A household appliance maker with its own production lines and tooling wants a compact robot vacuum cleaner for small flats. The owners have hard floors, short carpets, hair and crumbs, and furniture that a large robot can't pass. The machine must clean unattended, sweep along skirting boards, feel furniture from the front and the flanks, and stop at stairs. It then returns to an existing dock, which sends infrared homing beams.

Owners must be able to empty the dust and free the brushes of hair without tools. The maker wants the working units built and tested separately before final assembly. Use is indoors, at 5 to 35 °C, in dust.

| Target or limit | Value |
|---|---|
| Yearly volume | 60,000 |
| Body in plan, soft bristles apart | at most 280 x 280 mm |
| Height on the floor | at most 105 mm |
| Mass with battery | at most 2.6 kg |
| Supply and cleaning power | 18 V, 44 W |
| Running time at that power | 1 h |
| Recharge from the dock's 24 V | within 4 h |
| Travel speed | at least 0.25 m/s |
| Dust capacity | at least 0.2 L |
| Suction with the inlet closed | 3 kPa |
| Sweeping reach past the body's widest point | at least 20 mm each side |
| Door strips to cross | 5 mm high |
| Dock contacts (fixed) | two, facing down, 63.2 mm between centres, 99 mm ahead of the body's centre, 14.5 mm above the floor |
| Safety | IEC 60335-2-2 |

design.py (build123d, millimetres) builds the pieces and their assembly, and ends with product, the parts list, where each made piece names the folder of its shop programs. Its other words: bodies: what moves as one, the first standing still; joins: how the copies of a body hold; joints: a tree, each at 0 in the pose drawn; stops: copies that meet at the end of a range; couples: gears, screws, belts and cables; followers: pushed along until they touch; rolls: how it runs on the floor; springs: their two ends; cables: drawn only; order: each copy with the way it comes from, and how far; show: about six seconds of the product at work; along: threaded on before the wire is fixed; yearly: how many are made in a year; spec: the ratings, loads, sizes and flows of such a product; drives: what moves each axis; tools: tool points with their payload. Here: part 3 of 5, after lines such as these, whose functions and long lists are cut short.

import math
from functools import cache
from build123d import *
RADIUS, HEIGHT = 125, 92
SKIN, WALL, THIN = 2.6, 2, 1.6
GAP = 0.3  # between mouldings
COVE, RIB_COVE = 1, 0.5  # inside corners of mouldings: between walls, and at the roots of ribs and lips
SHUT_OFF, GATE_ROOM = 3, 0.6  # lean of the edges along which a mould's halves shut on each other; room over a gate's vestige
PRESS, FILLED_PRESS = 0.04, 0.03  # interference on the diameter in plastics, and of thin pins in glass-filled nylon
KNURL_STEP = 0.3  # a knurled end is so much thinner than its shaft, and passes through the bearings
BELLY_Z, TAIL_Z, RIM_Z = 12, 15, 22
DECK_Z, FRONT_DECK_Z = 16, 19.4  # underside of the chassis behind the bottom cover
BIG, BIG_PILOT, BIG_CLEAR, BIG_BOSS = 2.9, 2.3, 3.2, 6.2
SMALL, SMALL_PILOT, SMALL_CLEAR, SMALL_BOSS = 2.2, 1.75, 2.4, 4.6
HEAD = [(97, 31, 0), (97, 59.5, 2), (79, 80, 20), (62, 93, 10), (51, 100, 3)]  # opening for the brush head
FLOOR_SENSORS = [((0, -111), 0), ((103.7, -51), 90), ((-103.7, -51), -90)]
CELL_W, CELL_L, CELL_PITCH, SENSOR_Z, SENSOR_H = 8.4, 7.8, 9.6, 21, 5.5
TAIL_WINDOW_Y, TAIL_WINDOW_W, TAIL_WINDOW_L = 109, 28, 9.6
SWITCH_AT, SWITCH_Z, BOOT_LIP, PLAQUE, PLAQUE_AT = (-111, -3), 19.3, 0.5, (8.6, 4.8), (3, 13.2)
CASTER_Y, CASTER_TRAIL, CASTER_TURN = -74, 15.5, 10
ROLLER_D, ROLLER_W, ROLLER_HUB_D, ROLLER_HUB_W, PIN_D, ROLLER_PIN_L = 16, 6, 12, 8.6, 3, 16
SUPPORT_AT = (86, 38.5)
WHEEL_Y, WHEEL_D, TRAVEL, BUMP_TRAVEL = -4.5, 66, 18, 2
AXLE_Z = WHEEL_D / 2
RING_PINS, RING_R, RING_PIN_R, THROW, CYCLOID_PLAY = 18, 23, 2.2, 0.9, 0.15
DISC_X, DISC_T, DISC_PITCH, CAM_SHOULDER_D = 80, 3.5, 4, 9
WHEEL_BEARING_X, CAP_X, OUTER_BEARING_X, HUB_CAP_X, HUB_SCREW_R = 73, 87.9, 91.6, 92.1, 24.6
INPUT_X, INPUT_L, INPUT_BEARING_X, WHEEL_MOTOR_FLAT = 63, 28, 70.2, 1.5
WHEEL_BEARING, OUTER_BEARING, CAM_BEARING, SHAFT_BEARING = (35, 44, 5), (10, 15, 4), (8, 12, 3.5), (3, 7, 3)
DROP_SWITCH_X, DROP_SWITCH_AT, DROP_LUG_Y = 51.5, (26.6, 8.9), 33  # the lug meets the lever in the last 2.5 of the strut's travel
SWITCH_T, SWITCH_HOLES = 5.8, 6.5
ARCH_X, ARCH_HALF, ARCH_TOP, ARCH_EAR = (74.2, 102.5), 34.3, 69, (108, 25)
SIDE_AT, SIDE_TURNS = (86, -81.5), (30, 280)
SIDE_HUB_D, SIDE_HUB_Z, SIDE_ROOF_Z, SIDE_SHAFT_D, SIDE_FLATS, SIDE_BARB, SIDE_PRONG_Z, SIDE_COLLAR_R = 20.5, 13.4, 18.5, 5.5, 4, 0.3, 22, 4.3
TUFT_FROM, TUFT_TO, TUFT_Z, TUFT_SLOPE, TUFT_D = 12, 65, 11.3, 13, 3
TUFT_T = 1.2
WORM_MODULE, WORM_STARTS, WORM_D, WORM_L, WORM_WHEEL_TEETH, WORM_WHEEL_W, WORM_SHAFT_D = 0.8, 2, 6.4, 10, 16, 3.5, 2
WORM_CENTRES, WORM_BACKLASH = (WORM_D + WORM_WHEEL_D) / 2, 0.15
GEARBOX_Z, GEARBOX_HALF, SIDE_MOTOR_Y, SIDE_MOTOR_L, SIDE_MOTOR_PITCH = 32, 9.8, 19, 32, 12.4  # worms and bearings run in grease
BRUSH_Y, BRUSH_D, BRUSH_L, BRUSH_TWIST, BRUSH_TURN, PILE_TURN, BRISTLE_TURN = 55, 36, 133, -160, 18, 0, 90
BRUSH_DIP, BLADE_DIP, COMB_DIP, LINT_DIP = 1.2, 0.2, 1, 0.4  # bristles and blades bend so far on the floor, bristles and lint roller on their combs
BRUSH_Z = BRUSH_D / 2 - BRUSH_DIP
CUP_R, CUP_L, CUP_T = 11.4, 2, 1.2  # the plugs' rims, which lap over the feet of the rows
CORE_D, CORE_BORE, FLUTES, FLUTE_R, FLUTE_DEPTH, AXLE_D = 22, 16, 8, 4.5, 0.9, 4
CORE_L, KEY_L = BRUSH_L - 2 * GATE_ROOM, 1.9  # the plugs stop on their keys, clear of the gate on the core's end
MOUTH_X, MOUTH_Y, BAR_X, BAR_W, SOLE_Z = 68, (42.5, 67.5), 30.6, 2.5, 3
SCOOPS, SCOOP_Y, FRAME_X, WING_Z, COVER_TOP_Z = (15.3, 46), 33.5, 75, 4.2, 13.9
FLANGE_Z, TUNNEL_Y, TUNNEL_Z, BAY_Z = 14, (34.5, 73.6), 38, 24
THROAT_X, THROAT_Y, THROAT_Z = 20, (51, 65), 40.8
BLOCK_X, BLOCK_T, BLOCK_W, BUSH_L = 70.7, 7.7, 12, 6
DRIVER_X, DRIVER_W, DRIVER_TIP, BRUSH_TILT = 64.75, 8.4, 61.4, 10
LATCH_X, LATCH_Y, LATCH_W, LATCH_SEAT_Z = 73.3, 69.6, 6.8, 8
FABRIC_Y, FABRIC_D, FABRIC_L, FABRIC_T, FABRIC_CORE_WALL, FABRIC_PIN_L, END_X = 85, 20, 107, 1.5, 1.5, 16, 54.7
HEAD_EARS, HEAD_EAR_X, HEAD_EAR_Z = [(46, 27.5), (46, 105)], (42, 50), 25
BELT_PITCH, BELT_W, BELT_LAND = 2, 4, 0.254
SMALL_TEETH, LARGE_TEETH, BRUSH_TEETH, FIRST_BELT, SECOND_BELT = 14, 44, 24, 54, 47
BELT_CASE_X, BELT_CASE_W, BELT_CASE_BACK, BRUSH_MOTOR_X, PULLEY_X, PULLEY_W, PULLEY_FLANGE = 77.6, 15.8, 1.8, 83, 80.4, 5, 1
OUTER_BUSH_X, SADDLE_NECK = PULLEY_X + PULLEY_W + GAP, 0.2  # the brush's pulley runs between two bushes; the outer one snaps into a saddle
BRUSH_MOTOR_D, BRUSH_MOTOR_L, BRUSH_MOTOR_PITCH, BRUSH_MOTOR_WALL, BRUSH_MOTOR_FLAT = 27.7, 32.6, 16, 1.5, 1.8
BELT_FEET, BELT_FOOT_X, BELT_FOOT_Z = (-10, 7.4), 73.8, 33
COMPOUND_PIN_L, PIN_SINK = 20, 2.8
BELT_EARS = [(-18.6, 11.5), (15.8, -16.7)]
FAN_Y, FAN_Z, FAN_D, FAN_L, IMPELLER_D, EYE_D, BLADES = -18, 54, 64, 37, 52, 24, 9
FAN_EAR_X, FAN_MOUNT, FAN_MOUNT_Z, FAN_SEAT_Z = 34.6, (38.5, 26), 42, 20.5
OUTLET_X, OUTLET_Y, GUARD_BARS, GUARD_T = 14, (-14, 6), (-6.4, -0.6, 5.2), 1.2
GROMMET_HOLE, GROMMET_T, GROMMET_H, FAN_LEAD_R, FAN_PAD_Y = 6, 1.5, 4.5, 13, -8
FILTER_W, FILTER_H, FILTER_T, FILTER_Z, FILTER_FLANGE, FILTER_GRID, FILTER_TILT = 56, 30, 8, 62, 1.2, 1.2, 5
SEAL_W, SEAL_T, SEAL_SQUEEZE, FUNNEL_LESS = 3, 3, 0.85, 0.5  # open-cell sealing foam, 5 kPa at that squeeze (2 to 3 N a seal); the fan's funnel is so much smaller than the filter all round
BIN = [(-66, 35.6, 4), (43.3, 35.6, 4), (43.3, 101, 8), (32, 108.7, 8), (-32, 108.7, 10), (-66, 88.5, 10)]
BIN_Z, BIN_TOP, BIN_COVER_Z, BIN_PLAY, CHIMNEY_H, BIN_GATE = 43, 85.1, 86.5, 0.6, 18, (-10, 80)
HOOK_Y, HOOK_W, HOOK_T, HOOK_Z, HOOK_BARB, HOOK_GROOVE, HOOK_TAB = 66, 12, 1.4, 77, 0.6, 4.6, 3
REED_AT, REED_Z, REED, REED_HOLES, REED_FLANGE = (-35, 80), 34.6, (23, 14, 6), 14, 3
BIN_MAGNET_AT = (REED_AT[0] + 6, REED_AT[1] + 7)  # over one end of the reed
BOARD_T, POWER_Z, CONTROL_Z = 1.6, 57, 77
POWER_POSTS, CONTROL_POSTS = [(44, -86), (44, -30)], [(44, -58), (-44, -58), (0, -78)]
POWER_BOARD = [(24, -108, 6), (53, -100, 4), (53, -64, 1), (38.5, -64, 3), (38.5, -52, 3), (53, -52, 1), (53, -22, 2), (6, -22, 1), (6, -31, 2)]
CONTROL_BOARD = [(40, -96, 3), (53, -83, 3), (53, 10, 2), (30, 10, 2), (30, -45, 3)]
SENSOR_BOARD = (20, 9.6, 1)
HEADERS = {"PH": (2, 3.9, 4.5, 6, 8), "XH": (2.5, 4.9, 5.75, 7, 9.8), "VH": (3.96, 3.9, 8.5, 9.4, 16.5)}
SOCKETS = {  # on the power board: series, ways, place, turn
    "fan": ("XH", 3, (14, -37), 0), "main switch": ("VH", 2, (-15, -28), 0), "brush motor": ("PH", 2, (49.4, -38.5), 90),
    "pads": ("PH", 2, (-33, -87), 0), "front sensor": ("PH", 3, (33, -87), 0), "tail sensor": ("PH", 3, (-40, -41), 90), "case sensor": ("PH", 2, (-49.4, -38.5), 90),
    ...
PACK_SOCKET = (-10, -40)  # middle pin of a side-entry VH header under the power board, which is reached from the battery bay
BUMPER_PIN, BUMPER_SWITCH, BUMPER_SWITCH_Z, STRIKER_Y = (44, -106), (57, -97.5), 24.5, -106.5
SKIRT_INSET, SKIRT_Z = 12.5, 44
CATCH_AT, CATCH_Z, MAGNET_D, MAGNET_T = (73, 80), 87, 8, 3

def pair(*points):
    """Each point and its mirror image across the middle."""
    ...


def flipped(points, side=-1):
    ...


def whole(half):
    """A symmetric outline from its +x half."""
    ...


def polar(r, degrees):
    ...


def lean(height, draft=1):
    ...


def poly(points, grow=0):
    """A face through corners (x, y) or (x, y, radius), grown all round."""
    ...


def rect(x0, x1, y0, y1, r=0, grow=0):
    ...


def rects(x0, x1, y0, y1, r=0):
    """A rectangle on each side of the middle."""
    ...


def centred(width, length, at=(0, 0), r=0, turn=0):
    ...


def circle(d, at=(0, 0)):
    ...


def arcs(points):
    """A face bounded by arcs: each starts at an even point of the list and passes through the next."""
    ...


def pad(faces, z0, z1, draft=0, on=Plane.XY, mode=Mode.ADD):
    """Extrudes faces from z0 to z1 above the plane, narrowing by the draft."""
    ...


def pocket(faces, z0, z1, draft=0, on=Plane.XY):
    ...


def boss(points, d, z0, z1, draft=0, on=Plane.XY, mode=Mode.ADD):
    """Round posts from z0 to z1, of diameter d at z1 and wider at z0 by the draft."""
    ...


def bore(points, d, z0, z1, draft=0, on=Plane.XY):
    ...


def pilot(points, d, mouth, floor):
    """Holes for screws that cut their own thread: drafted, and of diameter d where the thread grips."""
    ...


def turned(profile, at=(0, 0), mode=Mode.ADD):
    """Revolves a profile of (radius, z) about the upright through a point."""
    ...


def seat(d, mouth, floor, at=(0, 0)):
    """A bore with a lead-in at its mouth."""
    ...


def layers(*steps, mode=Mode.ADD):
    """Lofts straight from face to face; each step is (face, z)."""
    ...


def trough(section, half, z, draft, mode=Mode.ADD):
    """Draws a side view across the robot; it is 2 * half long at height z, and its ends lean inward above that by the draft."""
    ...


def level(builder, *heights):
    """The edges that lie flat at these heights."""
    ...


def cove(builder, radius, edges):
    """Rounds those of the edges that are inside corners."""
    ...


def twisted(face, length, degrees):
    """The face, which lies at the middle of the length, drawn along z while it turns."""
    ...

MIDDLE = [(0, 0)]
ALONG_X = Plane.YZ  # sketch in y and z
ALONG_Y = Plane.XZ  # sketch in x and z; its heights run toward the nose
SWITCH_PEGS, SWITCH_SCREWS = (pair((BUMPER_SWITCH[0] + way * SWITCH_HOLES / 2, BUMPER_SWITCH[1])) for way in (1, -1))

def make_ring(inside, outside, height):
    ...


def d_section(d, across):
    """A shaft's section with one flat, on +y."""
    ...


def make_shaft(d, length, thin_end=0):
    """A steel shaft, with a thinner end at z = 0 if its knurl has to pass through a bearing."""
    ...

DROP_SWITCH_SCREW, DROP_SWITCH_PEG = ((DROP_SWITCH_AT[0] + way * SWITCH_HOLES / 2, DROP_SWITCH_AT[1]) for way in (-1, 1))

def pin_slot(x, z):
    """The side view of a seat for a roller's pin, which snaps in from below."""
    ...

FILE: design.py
def make_tuft(rise=0):
    """A bundle of nylon bristles, along z, with its tip bent toward +y by the rise."""
    length, strands, spread = (TUFT_TO - TUFT_FROM) / math.cos(math.radians(TUFT_SLOPE)), 7, 7.4
    fan = [(-TUFT_D / 2 - 0.3, 7.2)]
    for k in range(strands):
        left, right = spread * (k / strands - 0.5), spread * ((k + 0.72) / strands - 0.5)
        fan += [(left, length), (right, length), (3.8 * ((k + 1) / strands - 0.5), 9 + 3 * (k % 2))]
    bent = Plane(Location((0, -rise * 7.2 / (length - 7.2), 0), (-math.degrees(math.atan(rise / (length - 7.2))), 0, 0)) * ALONG_Y.location)
    with BuildPart() as tuft:
        boss(MIDDLE, TUFT_D, 1, 8)
        pad(poly([*fan[:-1], (TUFT_D / 2 + 0.3, 7.2)]), -TUFT_T / 2, TUFT_T / 2, on=bent)
    return tuft.part


# ---------------------------------------------------------------- brush head

def pitch_radius(teeth):
    return teeth * BELT_PITCH / 2 / math.pi


def belt_centres(belt, small, large):
    """The distance between two pulleys that a belt of so many teeth gives."""
    a, b, apart = pitch_radius(small), pitch_radius(large), belt * BELT_PITCH / 4
    for _ in range(20):
        slant = math.asin((b - a) / apart)
        apart = (belt * BELT_PITCH - math.pi * (a + b) - 2 * slant * (b - a)) / (2 * math.cos(slant))
    return apart


COMPOUND_Z = BRUSH_Z + belt_centres(SECOND_BELT, SMALL_TEETH, BRUSH_TEETH)
MOTOR_ABOVE = belt_centres(FIRST_BELT, SMALL_TEETH, LARGE_TEETH)
BELT_TOOTH = [(-0.68, 0), (-0.48, 0.47), (-0.22, 0.7), (0.22, 0.7), (0.48, 0.47), (0.68, 0)]
BELT_FOOT_PLACES = [(BELT_FOOT_X, BRUSH_Y + y) for y in BELT_FEET]
FABRIC_Z = FABRIC_D / 2
REED_SCREWS = [(REED_AT[0] + way * REED_HOLES / 2, REED_AT[1]) for way in (1, -1)]

def make_belt(belt, large):
    """Endless belt round a small pulley at the origin and a large one below it; a tooth lies at the bottom of the large one."""
    a, b, apart = pitch_radius(SMALL_TEETH), pitch_radius(large), belt_centres(belt, SMALL_TEETH, large)
    slant = math.asin((b - a) / apart)
    wrap, run = b * (math.pi / 2 + slant), apart * math.cos(slant)

    def at(s, out):
        side, s = (1, s) if s <= belt * BELT_PITCH / 2 else (-1, belt * BELT_PITCH - s)
        if s < wrap:
            return side * (b + out) * math.sin(s / b), -apart - (b + out) * math.cos(s / b)
        if s < wrap + run:
            return side * ((b + out) * math.cos(slant) - (s - wrap) * math.sin(slant)), -apart + (b + out) * math.sin(slant) + (s - wrap) * math.cos(slant)
        return side * (a + out) * math.cos(slant + (s - wrap - run) / a), (a + out) * math.sin(slant + (s - wrap - run) / a)

    back = [at(s, 0.4) for s in (wrap, wrap + run)]
    with BuildPart() as loop:
        with BuildSketch():
            with BuildLine():
                Line(*back)
                ThreePointArc(back[1], (0, a + 0.4), flipped(back)[1])
                Line(*flipped(back))
                ThreePointArc(back[0], (0, -apart - b - 0.4), flipped(back)[0])
            make_face()
        extrude(amount=BELT_W)
        pocket(poly([at((k * BELT_PITCH + along) % (belt * BELT_PITCH), -BELT_LAND - depth) for k in range(belt) for along, depth in BELT_TOOTH]), 0, BELT_W)
    return loop.part


def pulley_teeth(teeth):
    """A pulley's section for a belt of 2 mm pitch, with a groove on +x."""
    tip, step = pitch_radius(teeth) - BELT_LAND - 0.02, 360 / teeth
    mouth = math.degrees(0.74 / pitch_radius(teeth))
    return arcs([point for k in range(teeth) for point in (polar(tip, k * step - mouth), polar(tip - 0.78, k * step), polar(tip, k * step + mouth), polar(tip, (k + 0.5) * step))])


def make_motor_pulley():
    with BuildPart() as pulley:
        pad(pulley_teeth(SMALL_TEETH), -0.2, PULLEY_W)
        boss(MIDDLE, 2 * pitch_radius(SMALL_TEETH) + 2.4, PULLEY_W, PULLEY_W + PULLEY_FLANGE)
        pocket(d_section(2.3 - PRESS, BRUSH_MOTOR_FLAT - PRESS), -0.2, PULLEY_W + PULLEY_FLANGE)
        bore(MIDDLE, 2.35, -0.2, 0.1, 40)
    return pulley.part


def make_compound_pulley():
    web, rim = PULLEY_W + PULLEY_FLANGE, pitch_radius(LARGE_TEETH) - 2.6
    with BuildPart() as pulley:
        pad(pulley_teeth(SMALL_TEETH), -0.7, PULLEY_W)
        boss(MIDDLE, 2 * pitch_radius(LARGE_TEETH) + 2.4, PULLEY_W, web)
        pad(pulley_teeth(LARGE_TEETH), web, web + PULLEY_W)
        turned([(3.5, web + 0.6, COVE), (rim - 0.1, web + 0.6, COVE), (rim, web + PULLEY_W), (3.4, web + PULLEY_W)], mode=Mode.SUBTRACT)
        boss(MIDDLE, 6, web + PULLEY_W, web + PULLEY_W + 1.7)
        seat(PIN_D + 0.15, -0.7, web + PULLEY_W + 1.7)
    return pulley.part


def make_brush_pulley():
    with BuildPart() as pulley:
        pad(pulley_teeth(BRUSH_TEETH), 0, PULLEY_W)
        boss(MIDDLE, 2 * pitch_radius(BRUSH_TEETH) + 2.2, -PULLEY_FLANGE, 0)
        turned([(3.8, 0.6), (5.1, 0.6), (5.2, PULLEY_W), (3.7, PULLEY_W)], mode=Mode.SUBTRACT)
        boss(MIDDLE, 7, -PULLEY_FLANGE, -1.7)
        seat(AXLE_D - PRESS, -1.7, PULLEY_W)
    return pulley.part


def belt_case_plan(grow=0):
    low = BAY_Z + WALL - COMPOUND_Z + THIN
    return poly(whole([(11, low, 0), (16, low + 6, 4), (16, MOTOR_ABOVE + 16, 15.5)]), grow)


def belt_notch():
    """The belt leaves the case here; the notch widens from this floor to the rim."""
    edge = BAY_Z + WALL - COMPOUND_Z + 0.2
    return rect(-9.6, 9.6, edge, edge + WALL)


def make_belt_case():
    """Built about the compound pulley's pin, z outward and y up.."""
    motor, face, back, foot = [(0, MOTOR_ABOVE)], BRUSH_MOTOR_X - BELT_CASE_X, BELT_CASE_BACK, BELT_FOOT_Z - COMPOUND_Z
    with BuildPart() as case:
        pad(belt_case_plan(THIN), BELT_CASE_W, 0, 1)
        boss(BELT_EARS, SMALL_BOSS, BELT_CASE_W, 0.01, 1)
        pocket(belt_case_plan(), BELT_CASE_W, back, 1)
        boss(motor, BRUSH_MOTOR_D + 5.2, 1, face + BRUSH_MOTOR_WALL, 1)
        boss(MIDDLE, 6.6, 0, -PIN_SINK - 1.4, 1)
        pad([centred(7, 2.5, (y, foot + 1.25)) for y in BELT_FEET], 0, BELT_FOOT_X - 3.4 - BELT_CASE_X, 0.6)
        bore(motor, BRUSH_MOTOR_D + 0.3, 0, face, 1)
        bore(motor, 10.1, face, face + back)
        bore(pair((BRUSH_MOTOR_PITCH / 2, MOTOR_ABOVE)), 2.8, face, face + back)
        seat(PIN_D - FILLED_PRESS, back, -PIN_SINK)
        pilot(BELT_EARS, SMALL_PILOT, BELT_CASE_W, 1.6)
        pocket(belt_notch(), back, BELT_CASE_W, -SHUT_OFF)
        for y in BELT_FEET:
            pocket(rect(y - BIG_CLEAR / 2, y + BIG_CLEAR / 2, -12, BELT_FOOT_X + BIG_CLEAR / 2 - BELT_CASE_X, 1.5), -foot + 1, -foot - 3.5, on=ALONG_Y)
    return case.part


def make_belt_cover():
    with BuildPart() as cover:
        pad([belt_case_plan(THIN), *[circle(SMALL_BOSS + 0.6, ear) for ear in BELT_EARS]], 0, 1.8)
        bore(BELT_EARS, SMALL_CLEAR, 0, 1.8)
        boss(MIDDLE, 6.6, 1.8, 2.8)
        seat(PIN_D + 0.05, 0, COMPOUND_PIN_L - PIN_SINK - BELT_CASE_W + 0.05)
    return cover.part


def tunnel(grow):
    front, rear = TUNNEL_Y
    return poly([(front, FLANGE_Z - 1), (rear, FLANGE_Z - 1), (rear - 0.3, TUNNEL_Z, 17), (front + 7.5, TUNNEL_Z, 11), (front + 0.2, 21.5)], grow)


def roller_pocket(grow):
    """It opens forward into the tunnel, so that the air draws the lint off the roller's comb."""
    r, front = FABRIC_D / 2 + 0.7 + grow, TUNNEL_Y[1] - 3
    return poly([(front, FABRIC_Z), (FABRIC_Y + r + 0.05, FABRIC_Z), (FABRIC_Y + r - 0.05, FABRIC_Z + r, r - 0.1), (front, FABRIC_Z + r)])


def roller_notches():
    return rects(SUPPORT_AT[0] - 5, SUPPORT_AT[0] + 5, 31, TUNNEL_Y[0] + 0.3)


def housing_ears():
    (x0, x1), (_, front), (_, rear) = HEAD_EAR_X, *HEAD_EARS
    ears = [[(x0, front - 3.5), (x1, front - 3.5), (x1, TUNNEL_Y[0] + 1.5), (x0, TUNNEL_Y[0] + 1.5)], [(x0, 97), (x1, 97), (x1, rear + 3.5, 1), (x0, rear + 3.5, 1)]]
    return [poly(flipped(ear, side)) for ear in ears for side in (1, -1)]


def make_brush_housing():
    top, end, roof, belt_way = FLANGE_Z + WALL, MOUTH_X + 0.4, BAY_Z + WALL, (PULLEY_X - 1.4, PULLEY_X + PULLEY_W + 1)
    plan = whole([(97, TUNNEL_Y[0] - WALL - 0.5, 0), *HEAD[1:]])
    hull = [(end + 1, TUNNEL_Y[0] - WALL), (96.5, TUNNEL_Y[0] - WALL, 2), (96.5, 58.6, 2), (90.4, 65.8, 2), (end + 1, 65.8)]
    with BuildPart() as housing:
        # tunnel, throat, roller pocket and bearing bays
        trough(tunnel(WALL), end + WALL, FLANGE_Z, 0.7)
        trough(roller_pocket(THIN), END_X + THIN, FLANGE_Z, 0.7)
        cove(housing, COVE, [edge for edge in housing.edges(Select.NEW) if (edge @ 0.5).Z > top])
        pad(poly(plan, 2 * WALL), FLANGE_Z, top)
        cove(housing, COVE, [edge for edge in level(housing, top) if (edge @ 0.5).Y > TUNNEL_Y[1]])
        pad(poly(plan, -0.5), FLANGE_Z, HEIGHT, mode=Mode.INTERSECT)
        boss(REED_SCREWS, BIG_BOSS - 0.2, FABRIC_D, REED_Z, 0.6)
        pad([poly(flipped(hull, side)) for side in (1, -1)], top, roof, 1)
        cove(housing, COVE, level(housing, roof))
        pad(rect(-THROAT_X, THROAT_X, *THROAT_Y, 2, SEAL_W + 0.2), TUNNEL_Z - 6, THROAT_Z, 1)
        cove(housing, RIB_COVE, housing.edges(Select.NEW))
        pad(housing_ears(), HEAD_EAR_Z, HEAD_EAR_Z + 2.5)
        (x0, x1), spread = HEAD_EAR_X, lean(HEAD_EAR_Z - FLANGE_Z, SHUT_OFF)
        for side in (1, -1):
            for foot, head in (((96.8, 99.55), (97, 99.7)), ((32.35, TUNNEL_Y[0]), (32.2, TUNNEL_Y[0]))):
                layers((rect(side * (x0 - spread), side * (x1 + spread), *foot), FLANGE_Z), (rect(side * x0, side * x1, *head), HEAD_EAR_Z))
        boss(BELT_FOOT_PLACES, BIG_BOSS, roof - 1, BELT_FOOT_Z, 1)
        pad([rect(end + 1, x, y - 2.4, y + 2.4) for x, y in BELT_FOOT_PLACES], roof - 1, BELT_FOOT_Z, 1)
        trough(tunnel(0), end, FLANGE_Z, 0.7, Mode.SUBTRACT)
        cove(housing, COVE, housing.edges(Select.LAST))
        trough(roller_pocket(0), END_X, FLANGE_Z, 0.7, Mode.SUBTRACT)
        inside = [(end + WALL, TUNNEL_Y[0]), (94.7, TUNNEL_Y[0], 1), (94.7, 58, 1), (89.5, 64.2, 1), (end + WALL, 64.2)]
        pocket([poly(flipped(inside, side)) for side in (1, -1)], FLANGE_Z, BAY_Z, 1)
        cove(housing, RIB_COVE, [edge for edge in level(housing, BAY_Z) if abs((edge @ 0.5).X) > BLOCK_X + 1])
        pocket(rect(*belt_way, BRUSH_Y, inside[-1][1]), FLANGE_Z, BAY_Z, 1)
        # teeth of the combs that clean brush and lint roller, and guides of the bearing blocks
        root, tip = TUNNEL_Y[0] - 0.5, BRUSH_Y - BRUSH_D / 2 + COMB_DIP
        with BuildPart(mode=Mode.PRIVATE) as tooth:
            layers((rect(-0.7, 0.7, root, tip - 0.05), FLANGE_Z), (rect(-0.82, 0.82, root, tip + 0.07), 22.5), (rect(-0.92, 0.92, root + 3.2, tip + 0.17), 30))
        with GridLocations(8, 0, 16, 1):
            add(tooth.part)
        back, up = polar(FABRIC_D / 2 - LINT_DIP, 120)
        with BuildPart(mode=Mode.PRIVATE) as scraper:
            layers((rect(-0.7, 0.7, back - 1.4, back), FABRIC_Z + up), (rect(-0.75, 0.75, back - 4, back + 0.05), FABRIC_D + 1))
        with Locations((0, FABRIC_Y)), GridLocations(6, 0, 18, 1):
            add(scraper.part)
        guides = [rects(BLOCK_X + THIN + 0.2, BLOCK_X + BLOCK_T, BRUSH_Y + way * (BLOCK_W / 2 + 0.1), BRUSH_Y + way * (BLOCK_W / 2 + 1.7)) for way in (1, -1)]
        pad([*guides[0], *guides[1]], BAY_Z, FLANGE_Z, 0.6)
        # saddle and end stop of the drive axle's outer bush, which the belt draws up into it
        saddle, neck = OUTER_BUSH_X + BUSH_L / 2, AXLE_D - SADDLE_NECK
        pad(centred(WALL, 2 * (AXLE_D + THIN), (saddle, BRUSH_Y)), BAY_Z, FLANGE_Z, 0.6)
        pad(rect(saddle, inside[1][0] + 0.5, BRUSH_Y - THIN / 2, BRUSH_Y + THIN / 2), BAY_Z, BRUSH_Z + AXLE_D / 2 + 0.5, 0.6)
        mouth = Pos(BRUSH_Y, 0) * poly(whole([(AXLE_D + 0.4, FLANGE_Z - 1), (neck, BRUSH_Z - 1.5), (neck, BRUSH_Z)]))
        pocket((circle(2 * AXLE_D, (BRUSH_Y, BRUSH_Z)) + mouth).face(), OUTER_BUSH_X, OUTER_BUSH_X + BUSH_L + 0.1, on=ALONG_X)
        pocket(rect(-THROAT_X, THROAT_X, *THROAT_Y, 2), TUNNEL_Z - 7, THROAT_Z, 1)
        pocket(Pos(BRUSH_Y, 0) * poly(whole([(5.7, FLANGE_Z - 1), (5.5, BRUSH_Z + 5.5, 5.4)])), -end - 3, end + 3, on=ALONG_X)
        pocket(rect(*belt_way, BRUSH_Y - 9.2, BRUSH_Y + 9.1), BAY_Z, roof)
        pocket(roller_notches(), FLANGE_Z, ROLLER_D + 0.5)
        pocket(rects(LATCH_X - 1.2, LATCH_X + 5.4, LATCH_Y - LATCH_W / 2 - 0.2, LATCH_Y + LATCH_W / 2 + 2.2), FLANGE_Z, top)
        pocket(rects(END_X + 1.7, END_X + 4.3, FABRIC_Y - 3.5, FABRIC_Y + 3.5), FLANGE_Z, top + COVE)
        bore(pair(*HEAD_EARS), BIG_CLEAR, HEAD_EAR_Z, HEAD_EAR_Z + 2.5)
        pilot(BELT_FOOT_PLACES, BIG_PILOT, BELT_FOOT_Z, BAY_Z + 1.3)
        pilot(REED_SCREWS, BIG_PILOT, REED_Z, FABRIC_D + 2.5)
    return housing.part


def sole_section(inset):
    return poly([(27 + inset, COVER_TOP_Z), (27.3 + inset, 11.6 + inset * 0.4), (37 + inset * 0.4, SOLE_Z + inset), (74.4 - inset, SOLE_Z + inset), (74.6 - inset, COVER_TOP_Z)])


def wing(side, inset, mode):
    """The part beside the mouth that carries a support roller and hides a bearing."""
    def plan(g, low):
        edge, rear, root = 95.5 - g - low * 0.6, 65.6 - g - low * 5, FRAME_X - 4 + low * 0.3 + g
        return poly(flipped([(root, 34 + g + low * 0.1), (edge, 34 + g + low * 0.1, 2), (edge, 56 - low * 2 - g * 0.4, 3), (88 - g * 0.4 - low * 2.5, rear, 3), (root, rear)], side))

    layers((plan(inset, 1), WING_Z + inset), (plan(inset, 0), 9.6 + inset * 0.4), (plan(inset - 0.1, 0), COVER_TOP_Z), mode=mode)


def tail_plan(inset):
    corners = [(END_X + 2.9 + inset, 73 + inset), (FRAME_X - 0.3 - inset * 2, 73 + inset), (FRAME_X - 0.3 - inset * 2, 77.5 - inset * 0.3, 1), (63.5 - inset * 0.4, 89 - inset, 2), (END_X + 2.9 + inset, 89 - inset)]
    return [poly(flipped(corners, side)) for side in (1, -1)]


def scoops(inset, mode):
    """Four oval hollows in the front lip, which lead crumbs to the mouth."""
    slope = Plane((0, SCOOP_Y, 6.1), (1, 0, 0), (0, 8.6, 9.7))
    rings = [(-0.6, 1.14), (0.5, 0.9), (1.3, 0.68), (1.8, 0.35)]
    oval = lambda size: Pos(0, 0.4) * Face(Wire([Edge.make_ellipse(13.4 * size + 1 + inset * 0.3, 5.6 * size + inset * 0.45)]))
    with BuildPart(mode=Mode.PRIVATE) as scoop:
        loft([slope.offset(z + inset * 0.85) * oval(size) for z, size in rings], ruled=True)
    with Locations(*pair(*[(x, 0) for x in SCOOPS])):
        add(scoop.part, mode=mode)


@cache
def cover_hull():
    with BuildPart() as hull:
        trough(sole_section(0), FRAME_X, COVER_TOP_Z, -0.7)
        pocket(rects(MOUTH_X - 1.8, FRAME_X + 2, 20, 31.4), 0, COVER_TOP_Z, 1)
        for side in (1, -1):
            wing(side, 0, Mode.ADD)
        pad(tail_plan(0), COVER_TOP_Z, 6, SHUT_OFF)
        pad(rect(-52.3, 52.3, 22.4, 27.5), BELLY_Z + 0.3, COVER_TOP_Z)
        pad(poly([(24.4, BELLY_Z + 0.3), (28.7, 10.4), (28.7, BELLY_Z + 0.3)]), -46, 46, on=ALONG_X)  # the lip's ramp runs on to here
        scoops(0, Mode.SUBTRACT)
    return hull.part


def roller_slots():
    x, y = SUPPORT_AT
    half = ROLLER_HUB_W / 2 + 0.15 + lean(COVER_TOP_Z, SHUT_OFF)
    return rects(x - half, x + half, 30, y + ROLLER_D / 2 + 1)


def latch_notches():
    """They widen from these floors to the rim."""
    return rects(LATCH_X - 0.9, FRAME_X, LATCH_Y - LATCH_W / 2 - 0.15, LATCH_Y + LATCH_W / 2 + 0.15)


def make_brush_cover():
    top, (front, rear), sole, (x, y) = COVER_TOP_Z, MOUTH_Y, SOLE_Z + THIN, SUPPORT_AT
    bays = [(-MOUTH_X, -BAR_X - BAR_W / 2), (BAR_W / 2 - BAR_X, BAR_X - BAR_W / 2), (BAR_X + BAR_W / 2, MOUTH_X)]
    with BuildPart() as ends:  # the rooms in the wings and tails
        for side in (1, -1):
            wing(side, THIN, Mode.ADD)
        fillet([edge for edge in level(ends, WING_Z + THIN) if abs((edge @ 0.5).X) > FRAME_X], THIN / 2)
        pad(tail_plan(THIN), top, 6 + THIN, 2)
        fillet([edge for edge in level(ends, 6 + THIN) if edge.length > 5], THIN / 2)
    with BuildPart() as room:
        trough(sole_section(THIN), FRAME_X - THIN, top, -0.7)
        scoops(THIN, Mode.SUBTRACT)
        # walls under those of the tunnel, which shut the suction chamber off from the body
        end, lip = MOUTH_X + 0.4, TUNNEL_Y[0]
        pocket(rect(-FRAME_X, FRAME_X, lip - 1.8, lip), SOLE_Z, top, 0.6)
        fillet([edge for edge in room.edges() if all(abs(corner.Y - lip) < 0.15 and corner.Z < top - 1 for corner in edge.vertices())], THIN / 2)
        pocket(rects(MOUTH_X - 1.8 - THIN, FRAME_X + 2, 20, 31.4 + THIN), 0, top, 1)
        add(ends.part)
        pocket(rects(x - 10.8, x + 10, y - 5, y + 3.4), WING_Z, 11.2, 0.6)  # seats of the support rollers
        pocket(rects(MOUTH_X + 1, FRAME_X, LATCH_Y - LATCH_W / 2 - 1.4, 74), sole, LATCH_SEAT_Z, 0.6)  # seats of the latches
        pad(rects(BLOCK_X - 0.3, BLOCK_X + BLOCK_T + 0.3, BRUSH_Y - BLOCK_W / 2 - 0.3, BRUSH_Y + BLOCK_W / 2 + 0.3), top, WING_Z + THIN, 0.6)
        pocket(rects(end, end + 1.8, lip - 1, 75), SOLE_Z, top, 0.6)
    with BuildPart() as cover:
        add(cover_hull())
        add(room.part, mode=Mode.SUBTRACT)
        cove(cover, COVE, [edge for edge in level(cover, sole) if (edge @ 0.5).Y > rear])
        cove(cover, RIB_COVE, [edge for edge in level(cover, sole) if front < (edge @ 0.5).Y < rear])
        pad(rects(30, 42, 20.6, 24), top - 0.1, DECK_Z - 0.8)  # tabs over the bottom cover's edge
        pocket([rect(at - 4, at + 4, 37.3, front + 1, 0.8) for at, _ in pair(*[(at, 0) for at in SCOOPS])], 10, 0, 0.6)
        pocket([rect(x0, x1, front, rear) for x0, x1 in bays], 0, sole)
        bevel = poly([(front, SOLE_Z + 0.6), (rear, SOLE_Z + 0.6), (rear + 2.4, sole + 1.1), (front - 2.4, sole + 1.1)])  # the bristles sweep past the mouth's edges
        for x0, x1 in bays:
            pocket(bevel, x0, x1, on=ALONG_X)
        bore([(BRUSH_Y, BRUSH_Z)], 10.6, -BLOCK_X, BLOCK_X, on=ALONG_X)
        pocket(roller_slots(), 0, top, SHUT_OFF)
        for side in (1, -1):
            pocket(pin_slot(y, ROLLER_D / 2), side * (x - ROLLER_PIN_L / 2 - 0.6), side * (x + ROLLER_PIN_L / 2 - 0.4), on=ALONG_X)
        pocket(latch_notches(), LATCH_SEAT_Z, top, -SHUT_OFF)
        pocket(rects(LATCH_X - 0.83, LATCH_X + 0.63, LATCH_Y - LATCH_W / 2 - 0.03, LATCH_Y + LATCH_W / 2 + 0.03), LATCH_SEAT_Z, 5)
        pocket(rects(END_X + 2, END_X + 5, FABRIC_Y - 3.7, FABRIC_Y + 5), top, FLANGE_Z - 1.7)
        pocket(rects(END_X + 2, END_X + 6, FABRIC_Y - 2.2, FABRIC_Y + 2.2), top, FABRIC_Z - 2, 0.6)  # the lint roller's pins reach over the windows
        pocket([*rects(75.3, 77.9, 48, 52.6, 1.2), *rects(61.5, 64.5, FABRIC_Y - 4, FABRIC_Y + 0.8)], 0, 8)
    return cover.part


def make_latch():
    """A spring hoop with a barb and a ribbed grip; x is outward from its fixed leg, y is height above the floor."""
    barb, half = FLANGE_Z + WALL + 0.05, LATCH_W / 2
    grip = [(4, 9), (5, 9), (5.4, 8.5), (5.8, 9), (6.4, 9), (6.8, 8.5), (7.2, 9), (7.8, 9), (8.4, 8.5), (8.4, 10.3), (5.2, 11)]
    hoop = [(-0.8, 5), (0.6, 5), (0.6, 8), (0.4, 8.6), (0.4, 23, 1.7), (4, 23, 1.7), *grip, (5.2, barb), (6.4, barb), (6.4, barb + 0.6), (5.2, barb + 3.6), (5.2, 24.2, 2.9), (-0.8, 24.2, 2.9)]
    with BuildPart() as latch:
        layers((poly(hoop, -lean(half, 0.6)), -half), (poly(hoop), 0), (poly(hoop, -lean(half, 0.6)), half))
    return latch.part


def flute_centre(turn=0):
    return polar(CORE_D / 2 - FLUTE_DEPTH + FLUTE_R, turn)


def make_brush_core():
    """A tube with spiral flutes that locate the rows."""
    # The rows are cemented into open flutes and trapped by the plugs; a mould can't draw undercut spiral grooves
    with BuildSketch() as section:
        Circle(CORE_D / 2)
        with PolarLocations(flute_centre()[0], FLUTES):
            Circle(FLUTE_R, mode=Mode.SUBTRACT)
    with BuildPart() as core:
        add(twisted(section.face(), CORE_L, BRUSH_TWIST * CORE_L / BRUSH_L))
        end = [(CORE_BORE / 2 - 0.7, 0), (CORE_BORE / 2, BRUSH_L / 2 - 3), (CORE_BORE / 2, BRUSH_L / 2), (0, BRUSH_L / 2)]
        turned([*end, *[(r, -z) for r, z in end[:0:-1]]], mode=Mode.SUBTRACT)
        for way in (1, -1):
            pocket(centred(CORE_BORE + 1.6, 2), way * BRUSH_L / 2, way * (BRUSH_L / 2 - KEY_L))  # keyways
    return core.part


def brush_row(half_outline, foot, notch, turn=None):
    """One spiral row on +x at its middle, notched where the cover's bars pass and cut down to its foot under the plugs' rims."""
    x = flute_centre()[0]
    base = [(x - math.sqrt((FLUTE_R - 0.02) ** 2 - foot**2), way * foot) for way in (1, -1)]
    with BuildSketch() as section:
        with BuildLine():
            ThreePointArc(base[0], (x - FLUTE_R + 0.02, 0), base[1])
            Polyline(base[0], *half_outline, *[(r, -w) for r, w in half_outline[::-1]], base[1])
        make_face()
    with BuildPart() as row:
        add(twisted(section.face(), BRUSH_L, BRUSH_TWIST))
        low = BRUSH_Z - SOLE_Z - THIN - 0.4
        for z in (BAR_X, -BAR_X):
            turned([(low, z - BAR_W / 2 - 0.3), (20, z - BAR_W / 2 - notch), (20, z + BAR_W / 2 + notch), (low, z + BAR_W / 2 + 0.3)], mode=Mode.SUBTRACT)
        for way in (1, -1):
            end, start = way * (BRUSH_L / 2 + 1), way * (BRUSH_L / 2 - CUP_L - 0.2)
            turned([(CUP_R - 0.05, start), (20, start), (20, end), (CUP_R - 0.05, end)], mode=Mode.SUBTRACT)
        if turn is not None:
            pad(centred(2 * BRUSH_D, 2 * BRUSH_Z, turn=-BRUSH_TURN - turn), -BRUSH_L, BRUSH_L, mode=Mode.INTERSECT)
    return row.part


def make_pile_row():
    tip = BRUSH_D / 2
    return brush_row([polar(tip - 1.1 * (k % 2), 19 - 4.2 * k) for k in range(5)], 2.2, 0.4, PILE_TURN)


def make_bristle_row():
    tip = BRUSH_D / 2
    return brush_row([(12, 1.9), (12, 1.3), polar(tip, 6.5), polar(tip - 1.5, 3.5), polar(tip, 1.5)], 1.9, 0.4, BRISTLE_TURN)


def make_blade():
    return brush_row([(11.6, 0.8), (BRUSH_Z + BLADE_DIP, 0.5)], 1.7, 6)


def make_end_plug(bore_d, flange, pin, length, nose):
    """Is cemented into a roller's tube and carries its stub axle; the tube's end lies on z = 0."""
    r, hub = bore_d / 2 - 0.04, pin / 2 + 1.7
    with BuildPart() as plug:
        turned([(0, nose), (hub, nose), (hub, 1), (flange / 2, 1), (flange / 2, 0), (r, 0), (r, -3), (r - 0.4, -length), (r - 1.4, -length), (r - 1.5, -0.8),
                (hub + 0.1, -0.8), (hub, -length), (0, -length)])
        seat(pin - PRESS, nose, -length)
    return plug.part


def plug_keys():
    return rects(CORE_BORE / 2 - 0.5, CORE_BORE / 2 + 0.7, -0.95, 0.95)


def plug_rim():
    turned([(CORE_D / 2 - 0.5, 0), (CUP_R, 0), (CUP_R, -CUP_L + 0.4), (CUP_R + 0.3, -CUP_L), (CUP_R + CUP_T, -CUP_L), (CUP_R + CUP_T, 1, 0.5), (CORE_D / 2 - 0.5, 1)])


def make_idle_plug():
    with BuildPart() as plug:
        add(make_end_plug(CORE_BORE, CORE_D, AXLE_D, 8, BLOCK_X - GAP - BRUSH_L / 2))
        plug_rim()
        pad(plug_keys(), 0, -KEY_L)
    return plug.part


def make_drive_plug():
    """Its socket slips onto the driver.."""
    r, pip, socket = CORE_BORE / 2 - 0.04, DRIVER_TIP - GAP - BRUSH_L / 2, DRIVER_W + 0.2 + 2 * lean(BRUSH_L / 2 + 1 - DRIVER_X, 0.6)
    with BuildPart() as plug:
        turned([(0, 1), (CORE_D / 2, 1), (CORE_D / 2, 0), (r, 0), (r, -3), (r - 0.4, pip - 2.2), (0, pip - 2.2)])
        plug_rim()
        pad(plug_keys(), 0, -KEY_L)
        pocket(centred(socket, socket, r=0.3), 1, pip - 0.6, 0.6)
        boss(MIDDLE, 3, pip - 0.6, pip)
    return plug.part


def make_brush_driver():
    """A crowned square that stays in the housing with the belt."""
    nose, root = DRIVER_TIP + 0.2 - DRIVER_X, BLOCK_X - GAP - DRIVER_X
    with BuildPart() as driver:
        layers(*[(centred(DRIVER_W - less, DRIVER_W - less, r=0.3 + less / 3), z) for less, z in ((1.4, nose), (0, -0.75), (0, 0.75), (1.8, root))])
        seat(AXLE_D - KNURL_STEP - PRESS, root, nose)
    return driver.part


def make_drive_axle():
    return make_shaft(AXLE_D, OUTER_BUSH_X + BUSH_L - DRIVER_TIP, BLOCK_X - DRIVER_TIP - 0.1)


def make_fabric_plug():
    return make_end_plug(FABRIC_D - 2 * (FABRIC_T + FABRIC_CORE_WALL), FABRIC_D - 1.5, PIN_D, 7, 1.05)


def make_bearing_block():
    """Built about the brush's axis, y up; its flange slides between the tunnel's wall and the guides."""
    half, low, high = BLOCK_W / 2, WING_Z + THIN - BRUSH_Z, BAY_Z - BRUSH_Z
    with BuildPart() as block:
        pad(rect(-half, half, low, high, 1), 0, THIN)
        pad(rect(-half, half, low, high, 1), THIN, BLOCK_T, 0.6)
        pad(rect(-half - 1.5, half + 1.5, FLANGE_Z + 0.2 - BRUSH_Z, high - 0.5, 0.5), 0, THIN)
        pocket(rect(THIN - half, half - THIN, low + THIN, -AXLE_D - THIN, 0.6), BLOCK_T, THIN, 0.6)
        seat(2 * AXLE_D - PRESS, 0, BUSH_L)
        bore(MIDDLE, AXLE_D + 1, BUSH_L, BLOCK_T)
    return block.part


def make_fabric_core():
    return make_ring(FABRIC_D - 2 * (FABRIC_T + FABRIC_CORE_WALL), FABRIC_D - 2 * FABRIC_T, FABRIC_L)


def make_fabric_sleeve():
    with BuildPart() as sleeve:
        add(make_ring(FABRIC_D - 2 * FABRIC_T, FABRIC_D, FABRIC_L))
        pocket(rect(0, FABRIC_D, -0.05, 0.05), 0, FABRIC_L)  # butt seam
    return sleeve.part


def make_roller_end():
    """Bearing of the fabric roller, built about its axis, y up."""
    top = FLANGE_Z - FABRIC_Z
    with BuildPart() as end:
        pad(rect(-4.6, 4.6, -5.4, top, 1), 0, 2.6)
        pad(rect(-3.4, 3.4, top - 1.6, top + WALL + 1), 1.8, 4.2)
        seat(PIN_D + 0.15, 0, 4.3)
    return end.part


# ---------------------------------------------------------------- fan, built along z from its front end with y down

FAN_EARS = pair((FAN_EAR_X, 0))
FAN_TUBE, FAN_BEARINGS, STATOR_AT, ROTOR_TOP, IMPELLER_AT, FAN_SHAFT_L = 19.5, (0, 16.5), 8, 23, 27.6, 32
FAN_VANES, FAN_RIB_T, FAN_RIB_TOP = (-90, -45, -135, 0, 180, 45, 135), 1.3, 5.3  # ribs tie the bearing tube to all vanes but the first, where the leads pass
WAVE_WASHER, WAVE_FITTED, BEARING_SLIDE = (5, 6.8, 0.08, 0.7), 0.5, 0.02  # bore, outside, strip, free height; the front bearing slides in its seat against it
ROTOR_PRESS = 0.01  # on the diameter, of the rotor's steel hub on the ground shaft
OUTLET_DROP, FAN_SHELF = FAN_Z - FAN_SEAT_Z - 1.3, FAN_Z - FAN_MOUNT_Z - (GROMMET_H - GROMMET_T) / 2
FAN_ROOM = [(0, 1.8), (FAN_D / 2 - 2.45, 1.8, COVE), (FAN_D / 2 - 1.8, FAN_L), (0, FAN_L)]


def make_fan_housing():
    r, a, b = FAN_D / 2, OUTLET_Y[0] - FAN_Y, OUTLET_Y[1] - FAN_Y
    rib = poly(whole([(FAN_RIB_T, 1), (FAN_RIB_T, 1.8), (FAN_RIB_T / 2, 1.8, RIB_COVE), (FAN_RIB_T / 2 - lean(FAN_RIB_TOP - 1.8, 0.6), FAN_RIB_TOP)]))
    with BuildPart() as housing:
        turned([(0, 0), (r - 0.7, 0, 2), (r, FAN_L), (0, FAN_L)])
        boss(FAN_EARS, SMALL_BOSS + 1, FAN_L, FAN_L - 7, 1)
        pad(rects(r - 2, FAN_EAR_X, -1.5, 1.5), FAN_L, FAN_L - 7, 1)
        pad(rect(-OUTLET_X, OUTLET_X, a, b, 1, 3), -r + 6.5, -OUTLET_DROP, 1, ALONG_Y)
        turned(FAN_ROOM, mode=Mode.SUBTRACT)
        turned([(0, 1), (6.1, 1), (6, STATOR_AT), (4.98, STATOR_AT), (4.85, FAN_TUBE), (0, FAN_TUBE)])
        cove(housing, COVE, level(housing, 1.8))
        pad([centred(5, 1.7, polar(r - 4, turn), turn=turn) for turn in FAN_VANES], 1.8, IMPELLER_AT - 1, 0.6)  # guide vanes
        cove(housing, 0.8, housing.edges(Select.NEW) - level(housing, IMPELLER_AT - 1))
        for turn in FAN_VANES[1:]:
            pad(rib, 5, r - 5, on=ALONG_X.rotated((0, 0, turn)))
        pocket(rect(-OUTLET_X, OUTLET_X, a, b, 1), -OUTLET_DROP, -r + 7, 0.6, ALONG_Y)
        seat(SHAFT_BEARING[1] + BEARING_SLIDE, 0, SHAFT_BEARING[2] + WAVE_FITTED)
        seat(SHAFT_BEARING[1] - PRESS, FAN_TUBE, FAN_BEARINGS[1])
        bore(MIDDLE, 5.4, FAN_BEARINGS[1], SHAFT_BEARING[2], 1)
        pilot(FAN_EARS, SMALL_PILOT, FAN_L, FAN_L - 7)
        bore([(0, -FAN_LEAD_R)], 10, 2, GROMMET_T)  # seat of the leads' grommet
        bore([(0, -FAN_LEAD_R)], GROMMET_HOLE, 0, 2)
    return housing.part


def seal_land():
    """The plane of the funnel's rim, about the fan's lid; it leans as the dust case's front does."""
    return Plane((FAN * Pos(0, 0, FAN_L)).inverse() * BIN_FRONT * Pos(0, 0, SEAL_SQUEEZE - SEAL_T))


def funnel(grow, draft, root=0):
    """The inside or the outside of the funnel, from the lid up to its rim; the sizes hold at the rim."""
    rim = seal_land().origin
    with BuildPart() as tube:
        pad(Pos(0, rim.Y) * filter_plan(grow - FUNNEL_LESS + lean(rim.Z - WALL, draft)), WALL, rim.Z + 3, draft)
        if root:
            fillet(level(tube, WALL), root)
    return tube.part


def fan_mount_holes():
    return [circle(GROMMET_HOLE, at) for at in pair((FAN_MOUNT[0], FAN_MOUNT[1] - FAN_Y - FAN_L))]


def make_fan_inlet():
    """Lid of the fan, and funnel from the filter to the impeller's eye; bars keep fingers from the blades."""
    shelf, mount = FAN_SHELF, FAN_MOUNT[1] - FAN_Y - FAN_L
    eye, rim = EYE_D / 2, seal_land().origin
    with BuildPart() as inlet:
        pad([circle(FAN_D), Pos(0, rim.Y) * filter_plan(SEAL_W + RIB_COVE), rect(-FAN_EAR_X - 3, FAN_EAR_X + 3, -3, 3, 2.9), rect(-FAN_MOUNT[0] - 5.8, FAN_MOUNT[0] + 5.8, shelf - 6.5, shelf + 0.8)], 0, WALL)
        turned([(FAN_D / 2 - 3.2, 0), (FAN_D / 2 - 3.2, -1.5), (FAN_D / 2 - 2, -1.5), (FAN_D / 2 - 1.9, 0)])
        cove(inlet, RIB_COVE, [edge for edge in level(inlet, 0) if edge.length < math.pi * (FAN_D - 6)])
        add(funnel(SEAL_W, 0.6))
        pocket(centred(2 * FAN_D, FAN_D), 0, 6, on=seal_land())
        turned([(0, WALL), (eye + THIN, WALL), (eye + THIN - 0.1, 5.6), (8.4, 11), (0, 11)])  # chute to the part of the eye that lies below the filter
        pad(rects(FILTER_W / 2 - 2, FAN_MOUNT[0] + 5, shelf - GROMMET_T - 0.1, shelf + 0.08), WALL, mount + 5, 0.55)
        cove(inlet, RIB_COVE, level(inlet, WALL))
        add(funnel(0, -SHUT_OFF, COVE), mode=Mode.SUBTRACT)
        turned([(0, 0), (eye, 0), (eye - 0.1, 5), (7.6, 9.4), (0, 9.4)], mode=Mode.SUBTRACT)
        pad([centred(EYE_D + 1, GUARD_T, (0, y)) for y in GUARD_BARS], 0, WALL)
        bore(FAN_EARS, SMALL_CLEAR, 0, WALL)
        pocket(fan_mount_holes(), -shelf - 1, -shelf + WALL + 1, on=ALONG_Y)
    return inlet.part

def make_impeller():
    high, low, vanes = FAN_L - 0.6 - IMPELLER_AT, ROTOR_TOP + GAP - IMPELLER_AT, []
    flank = lambda turn, side: [polar(r, turn + sweep + side * math.degrees(0.86 / r)) for r, sweep in ((EYE_D / 2 - 1.5, 0), (18, 26), (IMPELLER_D / 2 - 0.2, 46))]
    for turn in range(0, 360, 360 // BLADES):
        ahead, behind = flank(turn, 1), flank(turn, -1)
        vanes.append(Face(Wire([Edge.make_three_point_arc(*behind), Edge.make_line(behind[2], ahead[2]), Edge.make_three_point_arc(*ahead[::-1]), Edge.make_line(ahead[0], behind[0])])))
    with BuildPart() as impeller:
        turned([(0, low), (3.4, low), (3.5, 0), (IMPELLER_D / 2, 0), (IMPELLER_D / 2, THIN), (5.5, THIN), (2.8, 5.6), (0, 5.6)])
        pad(vanes, THIN, high, 0.6)
        seat(SHAFT_BEARING[0] - KNURL_STEP - FILLED_PRESS, low, FAN_SHAFT_L - IMPELLER_AT)
    return impeller.part


def make_fan_shaft():
    return make_shaft(SHAFT_BEARING[0], FAN_SHAFT_L, FAN_SHAFT_L - ROTOR_TOP - 0.05)


def make_wave_washer():
    """Preloads the fan's bearings."""
    *diameters, strip, free = WAVE_WASHER
    rise = lambda turn: (free - strip) * (1 - math.cos(math.radians(3 * turn))) / 2
    rims = [Edge.make_spline([(*polar(d / 2, turn), rise(turn)) for turn in range(0, 360, 15)], periodic=True) for d in diameters]
    with BuildPart() as washer:
        extrude(Face.make_surface_from_curves(*rims), strip, dir=(0, 0, 1))
    return washer.part


def make_fan_stator():
    with BuildPart() as stator:
        boss(MIDDLE, 14, 0, 8)
        pad([centred(9.5, 4.6, polar(10.5, turn), 1, turn) for turn in range(0, 360, 40)], -2, 10)  # nine wound poles
        pad([centred(1.4, 8, polar(15.2, turn), turn=turn) for turn in range(0, 360, 40)], 0, 8)
        bore(MIDDLE, 13, -2, 0)
        bore(MIDDLE, 13, 8, 10)
        bore(MIDDLE, 10, 0, 8)
    return stator.part


def make_fan_rotor():
    with BuildPart() as rotor:
        low, neck, hole = STATOR_AT - 0.5 - ROTOR_TOP, FAN_TUBE - ROTOR_TOP, (SHAFT_BEARING[0] - ROTOR_PRESS) / 2
        turned([(hole, 0), (19.6, 0, 1), (19.6, low), (16.8, low), (16.8, low + 9), (18.6, low + 9), (18.6, -1), (3.5, -1), (3.5, -2.6), (2.1, -2.6), (2.1, neck), (hole, neck)])
    return rotor.part


# ---------------------------------------------------------------- dust case

def filter_plan(grow=0):
    return rect(-FILTER_W / 2, FILTER_W / 2, -FILTER_H / 2, FILTER_H / 2, 2, grow)


def hook_groove(x, way):
    """A groove down the side of the case at x, which faces that way."""
    half, floor = HOOK_W / 2 + 1.6, x - way * HOOK_GROOVE
    return [(x, HOOK_Y - way * (half + 3), 4), (floor, HOOK_Y - way * half, 2), (floor, HOOK_Y + way * half, 2), (x, HOOK_Y + way * (half + 3), 4)]


BIN_SIDES = [(BIN[1][0], 1), (BIN[0][0], -1)]
GROOVED_BIN = [*BIN[:2], *hook_groove(*BIN_SIDES[0]), *BIN[2:], *hook_groove(*BIN_SIDES[1])]
BIN_FLARE = lean(BIN_TOP - BIN_Z)


def bin_front(z):
    """The front of the case leans toward the fan, so that it meets the seal only in the last of its way down."""
    return BIN[0][1] - BIN_FLARE + lean(BIN_TOP - z, FILTER_TILT)


BIN_FRONT = Location((0, bin_front(FILTER_Z), FILTER_Z), (FILTER_TILT - 90, 0, 0))


def bin_plan(z, grow=0):
    flare = lean(z - BIN_Z)
    return poly([*[(x, bin_front(z) + flare, r) for x, _, r in BIN[:2]], *GROOVED_BIN[2:]], flare + grow)


def dust_room():
    """With the chimney and the filter in it, it holds a quarter of a litre."""
    with BuildPart() as room:
        layers((bin_plan(BIN_Z + WALL, -WALL), WALL), (bin_plan(BIN_TOP, -WALL), BIN_TOP - BIN_Z))
        fillet(level(room, WALL), COVE)
    return room.part


def make_dust_case():
    high, throat = BIN_TOP - BIN_Z, lambda grow: rect(-THROAT_X, THROAT_X, *THROAT_Y, 2, grow)
    front = Plane(Pos(0, 0, -BIN_Z) * BIN_FRONT)
    with BuildPart() as case:
        layers((bin_plan(BIN_Z), 0), (bin_plan(BIN_TOP), high))
        fillet(level(case, 0), WALL)  # also the lead-in for the fan's seal
        for x in (-22, 22):  # ribs that press the case onto the fan's seal
            layers((centred(1.6, 1.6, (x, BIN[3][1] - 0.3)), WALL + 0.5), (centred(2.6, 1.6, (x, BIN[3][1] - 0.3 + BIN_FLARE)), high))
        for x, way in BIN_SIDES:
            barb = [(-0.5, 0), (HOOK_BARB + 0.2, 0), (HOOK_BARB + 0.2, 0.6), (-0.5, 3)]
            pad(poly([(x + way * (BIN_FLARE - HOOK_GROOVE + out), HOOK_Z - BIN_Z + up) for out, up in barb]), -HOOK_Y - 2.8, -HOOK_Y + 2.8, on=ALONG_Y)
        add(dust_room(), mode=Mode.SUBTRACT)
        pad(throat(THIN), WALL, CHIMNEY_H, 1)  # the chimney keeps dust from falling back
        boss([BIN_MAGNET_AT], MAGNET_D + 3, WALL, MAGNET_T + THIN, 1)
        cove(case, COVE, level(case, WALL))
        pocket(throat(0), 0, CHIMNEY_H, 1)
        bore([BIN_MAGNET_AT], MAGNET_D + 0.1, 0, MAGNET_T + 0.1)
        pocket(filter_plan(GAP), -1, 3, FILTER_TILT + 1, front)
        pocket(filter_plan(FILTER_FLANGE + 0.4), -1, 1, FILTER_TILT + 1, front)
    return case.part


def hook_window():
    return rect(HOOK_Y - 3, HOOK_Y + 3, HOOK_Z - BIN_COVER_Z, HOOK_Z - BIN_COVER_Z + 3.4)


def hook_side(x, way, far=0):
    """The side view of a loop with its flared tab, or of all that lies outside its inner face."""
    face, end = BIN_FLARE - HOOK_GROOVE + 0.1, HOOK_Z - 2.5 - BIN_COVER_Z
    inner = [(0, 0), (lean(0.6 - end, 0.6), end - 0.6), (HOOK_TAB, end - 4.6)]
    outer = [(far, end - 4.6), (far, 0)] if far else [(HOOK_TAB + HOOK_T, end - 4.6), (HOOK_TAB + HOOK_T, end - 4), (HOOK_T, end), (HOOK_T, 0)]
    return poly([(x + way * (face + out), z) for out, z in (*inner, *outer)])


def make_dust_cover():
    """Two loops hold it on its gasket; a fingertip under their flared tabs lifts them off their barbs, to empty the case."""
    grips = lambda grow: [rect(x - 7, x + 7, 72, 92, 4, grow) for x in (-22, 4)]
    with BuildPart() as cover:
        pad(poly(BIN, BIN_FLARE), 0, WALL)
        pad(poly(GROOVED_BIN, BIN_FLARE - WALL - 0.4), 0, -4, 1)
        pocket(poly(GROOVED_BIN, BIN_FLARE - WALL - 0.4 - THIN), -4, 0, 1)
        pad(grips(THIN), 0, -7, 1)
        fillet(level(cover, -7), COVE + THIN)
        pocket(grips(0), WALL, WALL - 7, 1)
        cove(cover, COVE, level(cover, WALL - 7))
        for x, way in BIN_SIDES:
            face = x + way * (BIN_FLARE - HOOK_GROOVE + 0.1)
            pad(hook_side(x, way), -HOOK_Y - HOOK_W / 2, -HOOK_Y + HOOK_W / 2, on=ALONG_Y)
            pocket(hook_window(), face, face + way * HOOK_T, on=ALONG_X)
        cove(cover, RIB_COVE, level(cover, 0))
    return cover.part


def make_cover_gasket():
    with BuildPart() as gasket:
        pad(poly(GROOVED_BIN, BIN_FLARE), 0, 2)
        pocket(poly(GROOVED_BIN, BIN_FLARE - WALL - 0.4), 0, 2)
    return gasket.part


def make_filter_frame():
    """A soft tray that seals in the case's window. Suction draws the filter onto its grid; a bead on the dusty side keeps the filter in."""
    with BuildPart() as frame:
        pad(filter_plan(FILTER_FLANGE), 0, 1)
        pad(filter_plan(0.2), 1, 2.8)
        pad(filter_plan(0.2), 2.8, FILTER_T, 2)
        layers((filter_plan(-1.45), FILTER_GRID), (filter_plan(-1.35), FILTER_T - 0.9), (filter_plan(-1.7), FILTER_T - 0.55), (filter_plan(-1.5), FILTER_T), mode=Mode.SUBTRACT)
        pocket([centred(11.4, 11.8, ((k - 1.5) * 12.9, y), 1) for k in range(4) for y in (-6.6, 6.6)], 0, FILTER_GRID)
    return frame.part


def make_filter():
    width, height, depth, pleats = FILTER_W - 2.5, FILTER_H - 2.5, FILTER_T - 2, 12
    fold = [((width - 4) * (k / 2 / pleats - 0.5), (depth - 1.2) * (k % 2)) for k in range(2 * pleats + 1)]
    with BuildPart() as element:
        pad(centred(width, height, r=0.8), 0, depth)
        pocket(centred(width - 4, height - 2), 0, depth)
        pad(poly([*fold, *[(x, z + 1.2) for x, z in fold[::-1]]]), 0.5 - height / 2, height / 2 - 0.5, on=ALONG_Y)
    return element.part


# ---------------------------------------------------------------- bare boards

def make_power_board():
    with BuildPart() as board:
        pad(poly(whole(POWER_BOARD)), 0, BOARD_T)
        bore(pair(*POWER_POSTS), SMALL_CLEAR, 0, BOARD_T)
        bore(CONTROL_POSTS[2:], 8, 0, BOARD_T)
        switch_x, switch_y = SOCKETS["main switch"][2]
        rows = [(2, (switch_x, switch_y + 0.55)), (3, PACK_SOCKET)]
        bore([(x + (k - (ways - 1) / 2) * HEADERS["VH"][0], y) for ways, (x, y) in rows for k in range(ways)], 1.7, 0, BOARD_T)  # for the JST VH pins
    return board.part


def make_control_board():
    with BuildPart() as board:
        pad(poly(whole(CONTROL_BOARD)), 0, BOARD_T)
        bore(CONTROL_POSTS, SMALL_CLEAR, 0, BOARD_T)
    return board.part


def make_sensor_board():
    with BuildPart() as board:
        pad(centred(*SENSOR_BOARD[:2], r=1), 0, SENSOR_BOARD[2])
    return board.part


# ---------------------------------------------------------------- places

SIDES, HANDS = (1, -1), ("left", "right")
UPSIDE_DOWN = Rot(180, 0, 0)
FAN = Plane((0, FAN_Y, FAN_Z), (1, 0, 0), (0, 1, 0)).location
CASTER = Location((0, CASTER_Y, 0), (0, 0, CASTER_TURN))
SWITCH = Pos(*SWITCH_AT, SWITCH_Z - BOOT_LIP) * UPSIDE_DOWN * Rot(0, 0, 90)
ROCKER_TILT = 11
SENSOR_PLACES = [*[Location((*at, SENSOR_Z + SENSOR_H), (0, 0, turn)) for at, turn in FLOOR_SENSORS], Pos(0, TAIL_WINDOW_Y, TAIL_Z + 6.3)]


def across(side, x, y, z, turn=0):
    """A place whose z runs outward across the robot, and whose y is up."""
    return Plane((side * x, y, z), (0, side, 0), (side, 0, 0)).location * Rot(0, 0, turn)


def axle(side, x, along=0, up=0, turn=0):
    return across(side, x, WHEEL_Y, AXLE_Z) * Location((along, up, 0), (0, 0, turn))


def gearbox(side, x=0, y=0, z=0):
    return Pos(side * (SIDE_AT[0] + x), SIDE_AT[1] + y, GEARBOX_Z + z)


def side_turn(side, stages=0):
    """How far the side brush's shaft is turned, or the shaft so many worm stages before it."""
    return (SIDE_TURNS[side < 0] - 90) * (side * WORM_WHEEL_TEETH / WORM_STARTS) ** stages


def cross_shaft(side, y):
    return gearbox(side, -WORM_CENTRES, y) * Rot(-90, 0, 0) * Rot(0, 0, side_turn(side, 1))


def side_brush(side):
    return Location((side * SIDE_AT[0], SIDE_AT[1], SIDE_HUB_Z), (0, 0, side_turn(side)))


def brush(turn=0):
    return across(1, 0, BRUSH_Y, BRUSH_Z, BRUSH_TURN + turn)


def belt_case(x, along=0, up=0, turn=0):
    return across(1, x, BRUSH_Y + along, COMPOUND_Z + up, turn)


DISC_PLACES = [axle(s, DISC_X + k * DISC_PITCH, THROW * (1 - 2 * k), 0, 180 * k) for s in SIDES for k in (0, 1)]
SHAFT_BEARING_PLACES = [*[axle(s, x) for s in SIDES for x in (INPUT_BEARING_X, CAP_X)], *[FAN * Pos(0, 0, z) for z in FAN_BEARINGS]]
ROLLER_PLACES = [*[across(s, *SUPPORT_AT, ROLLER_D / 2) for s in SIDES], CASTER * Pos(CASTER_TRAIL, 0, ROLLER_D / 2) * Rot(90, 0, 0)]
MICROSWITCHES = [*[across(-1, -s * DROP_SWITCH_X, WHEEL_Y + DROP_SWITCH_AT[0], AXLE_Z + DROP_SWITCH_AT[1]) for s in SIDES],
                 *[Pos(s * BUMPER_SWITCH[0], BUMPER_SWITCH[1], BUMPER_SWITCH_Z + SWITCH_T / 2) * (Rot(0, 0, 180) if s > 0 else UPSIDE_DOWN) for s in SIDES]]
SWITCH_SCREW_PLACES = [*[axle(s, DROP_SWITCH_X - SWITCH_T / 2, s * DROP_SWITCH_SCREW[0], DROP_SWITCH_SCREW[1]) * UPSIDE_DOWN for s in SIDES],
                       *[Pos(*at, BUMPER_SWITCH_Z + SWITCH_T) for at in SWITCH_SCREWS]]
GROMMET_PLACES = [*[Pos(*at, FAN_MOUNT_Z) for at in pair(FAN_MOUNT)], FAN * Pos(0, -FAN_LEAD_R, (GROMMET_T - GROMMET_H) / 2)]
CLIP_Z = SKIRT_Z - 5.5
CLIP_PLACES = [Location((lean(CLIP_Z - RIM_Z, 0.7) - ARCH_X[1] - WALL, -24, CLIP_Z), (0, 0.7 - 90, 0)), Pos(-78, 50, BAY_Z + WALL)]
PACK_CONNECTOR = Pos(*PACK_SOCKET, POWER_Z) * UPSIDE_DOWN
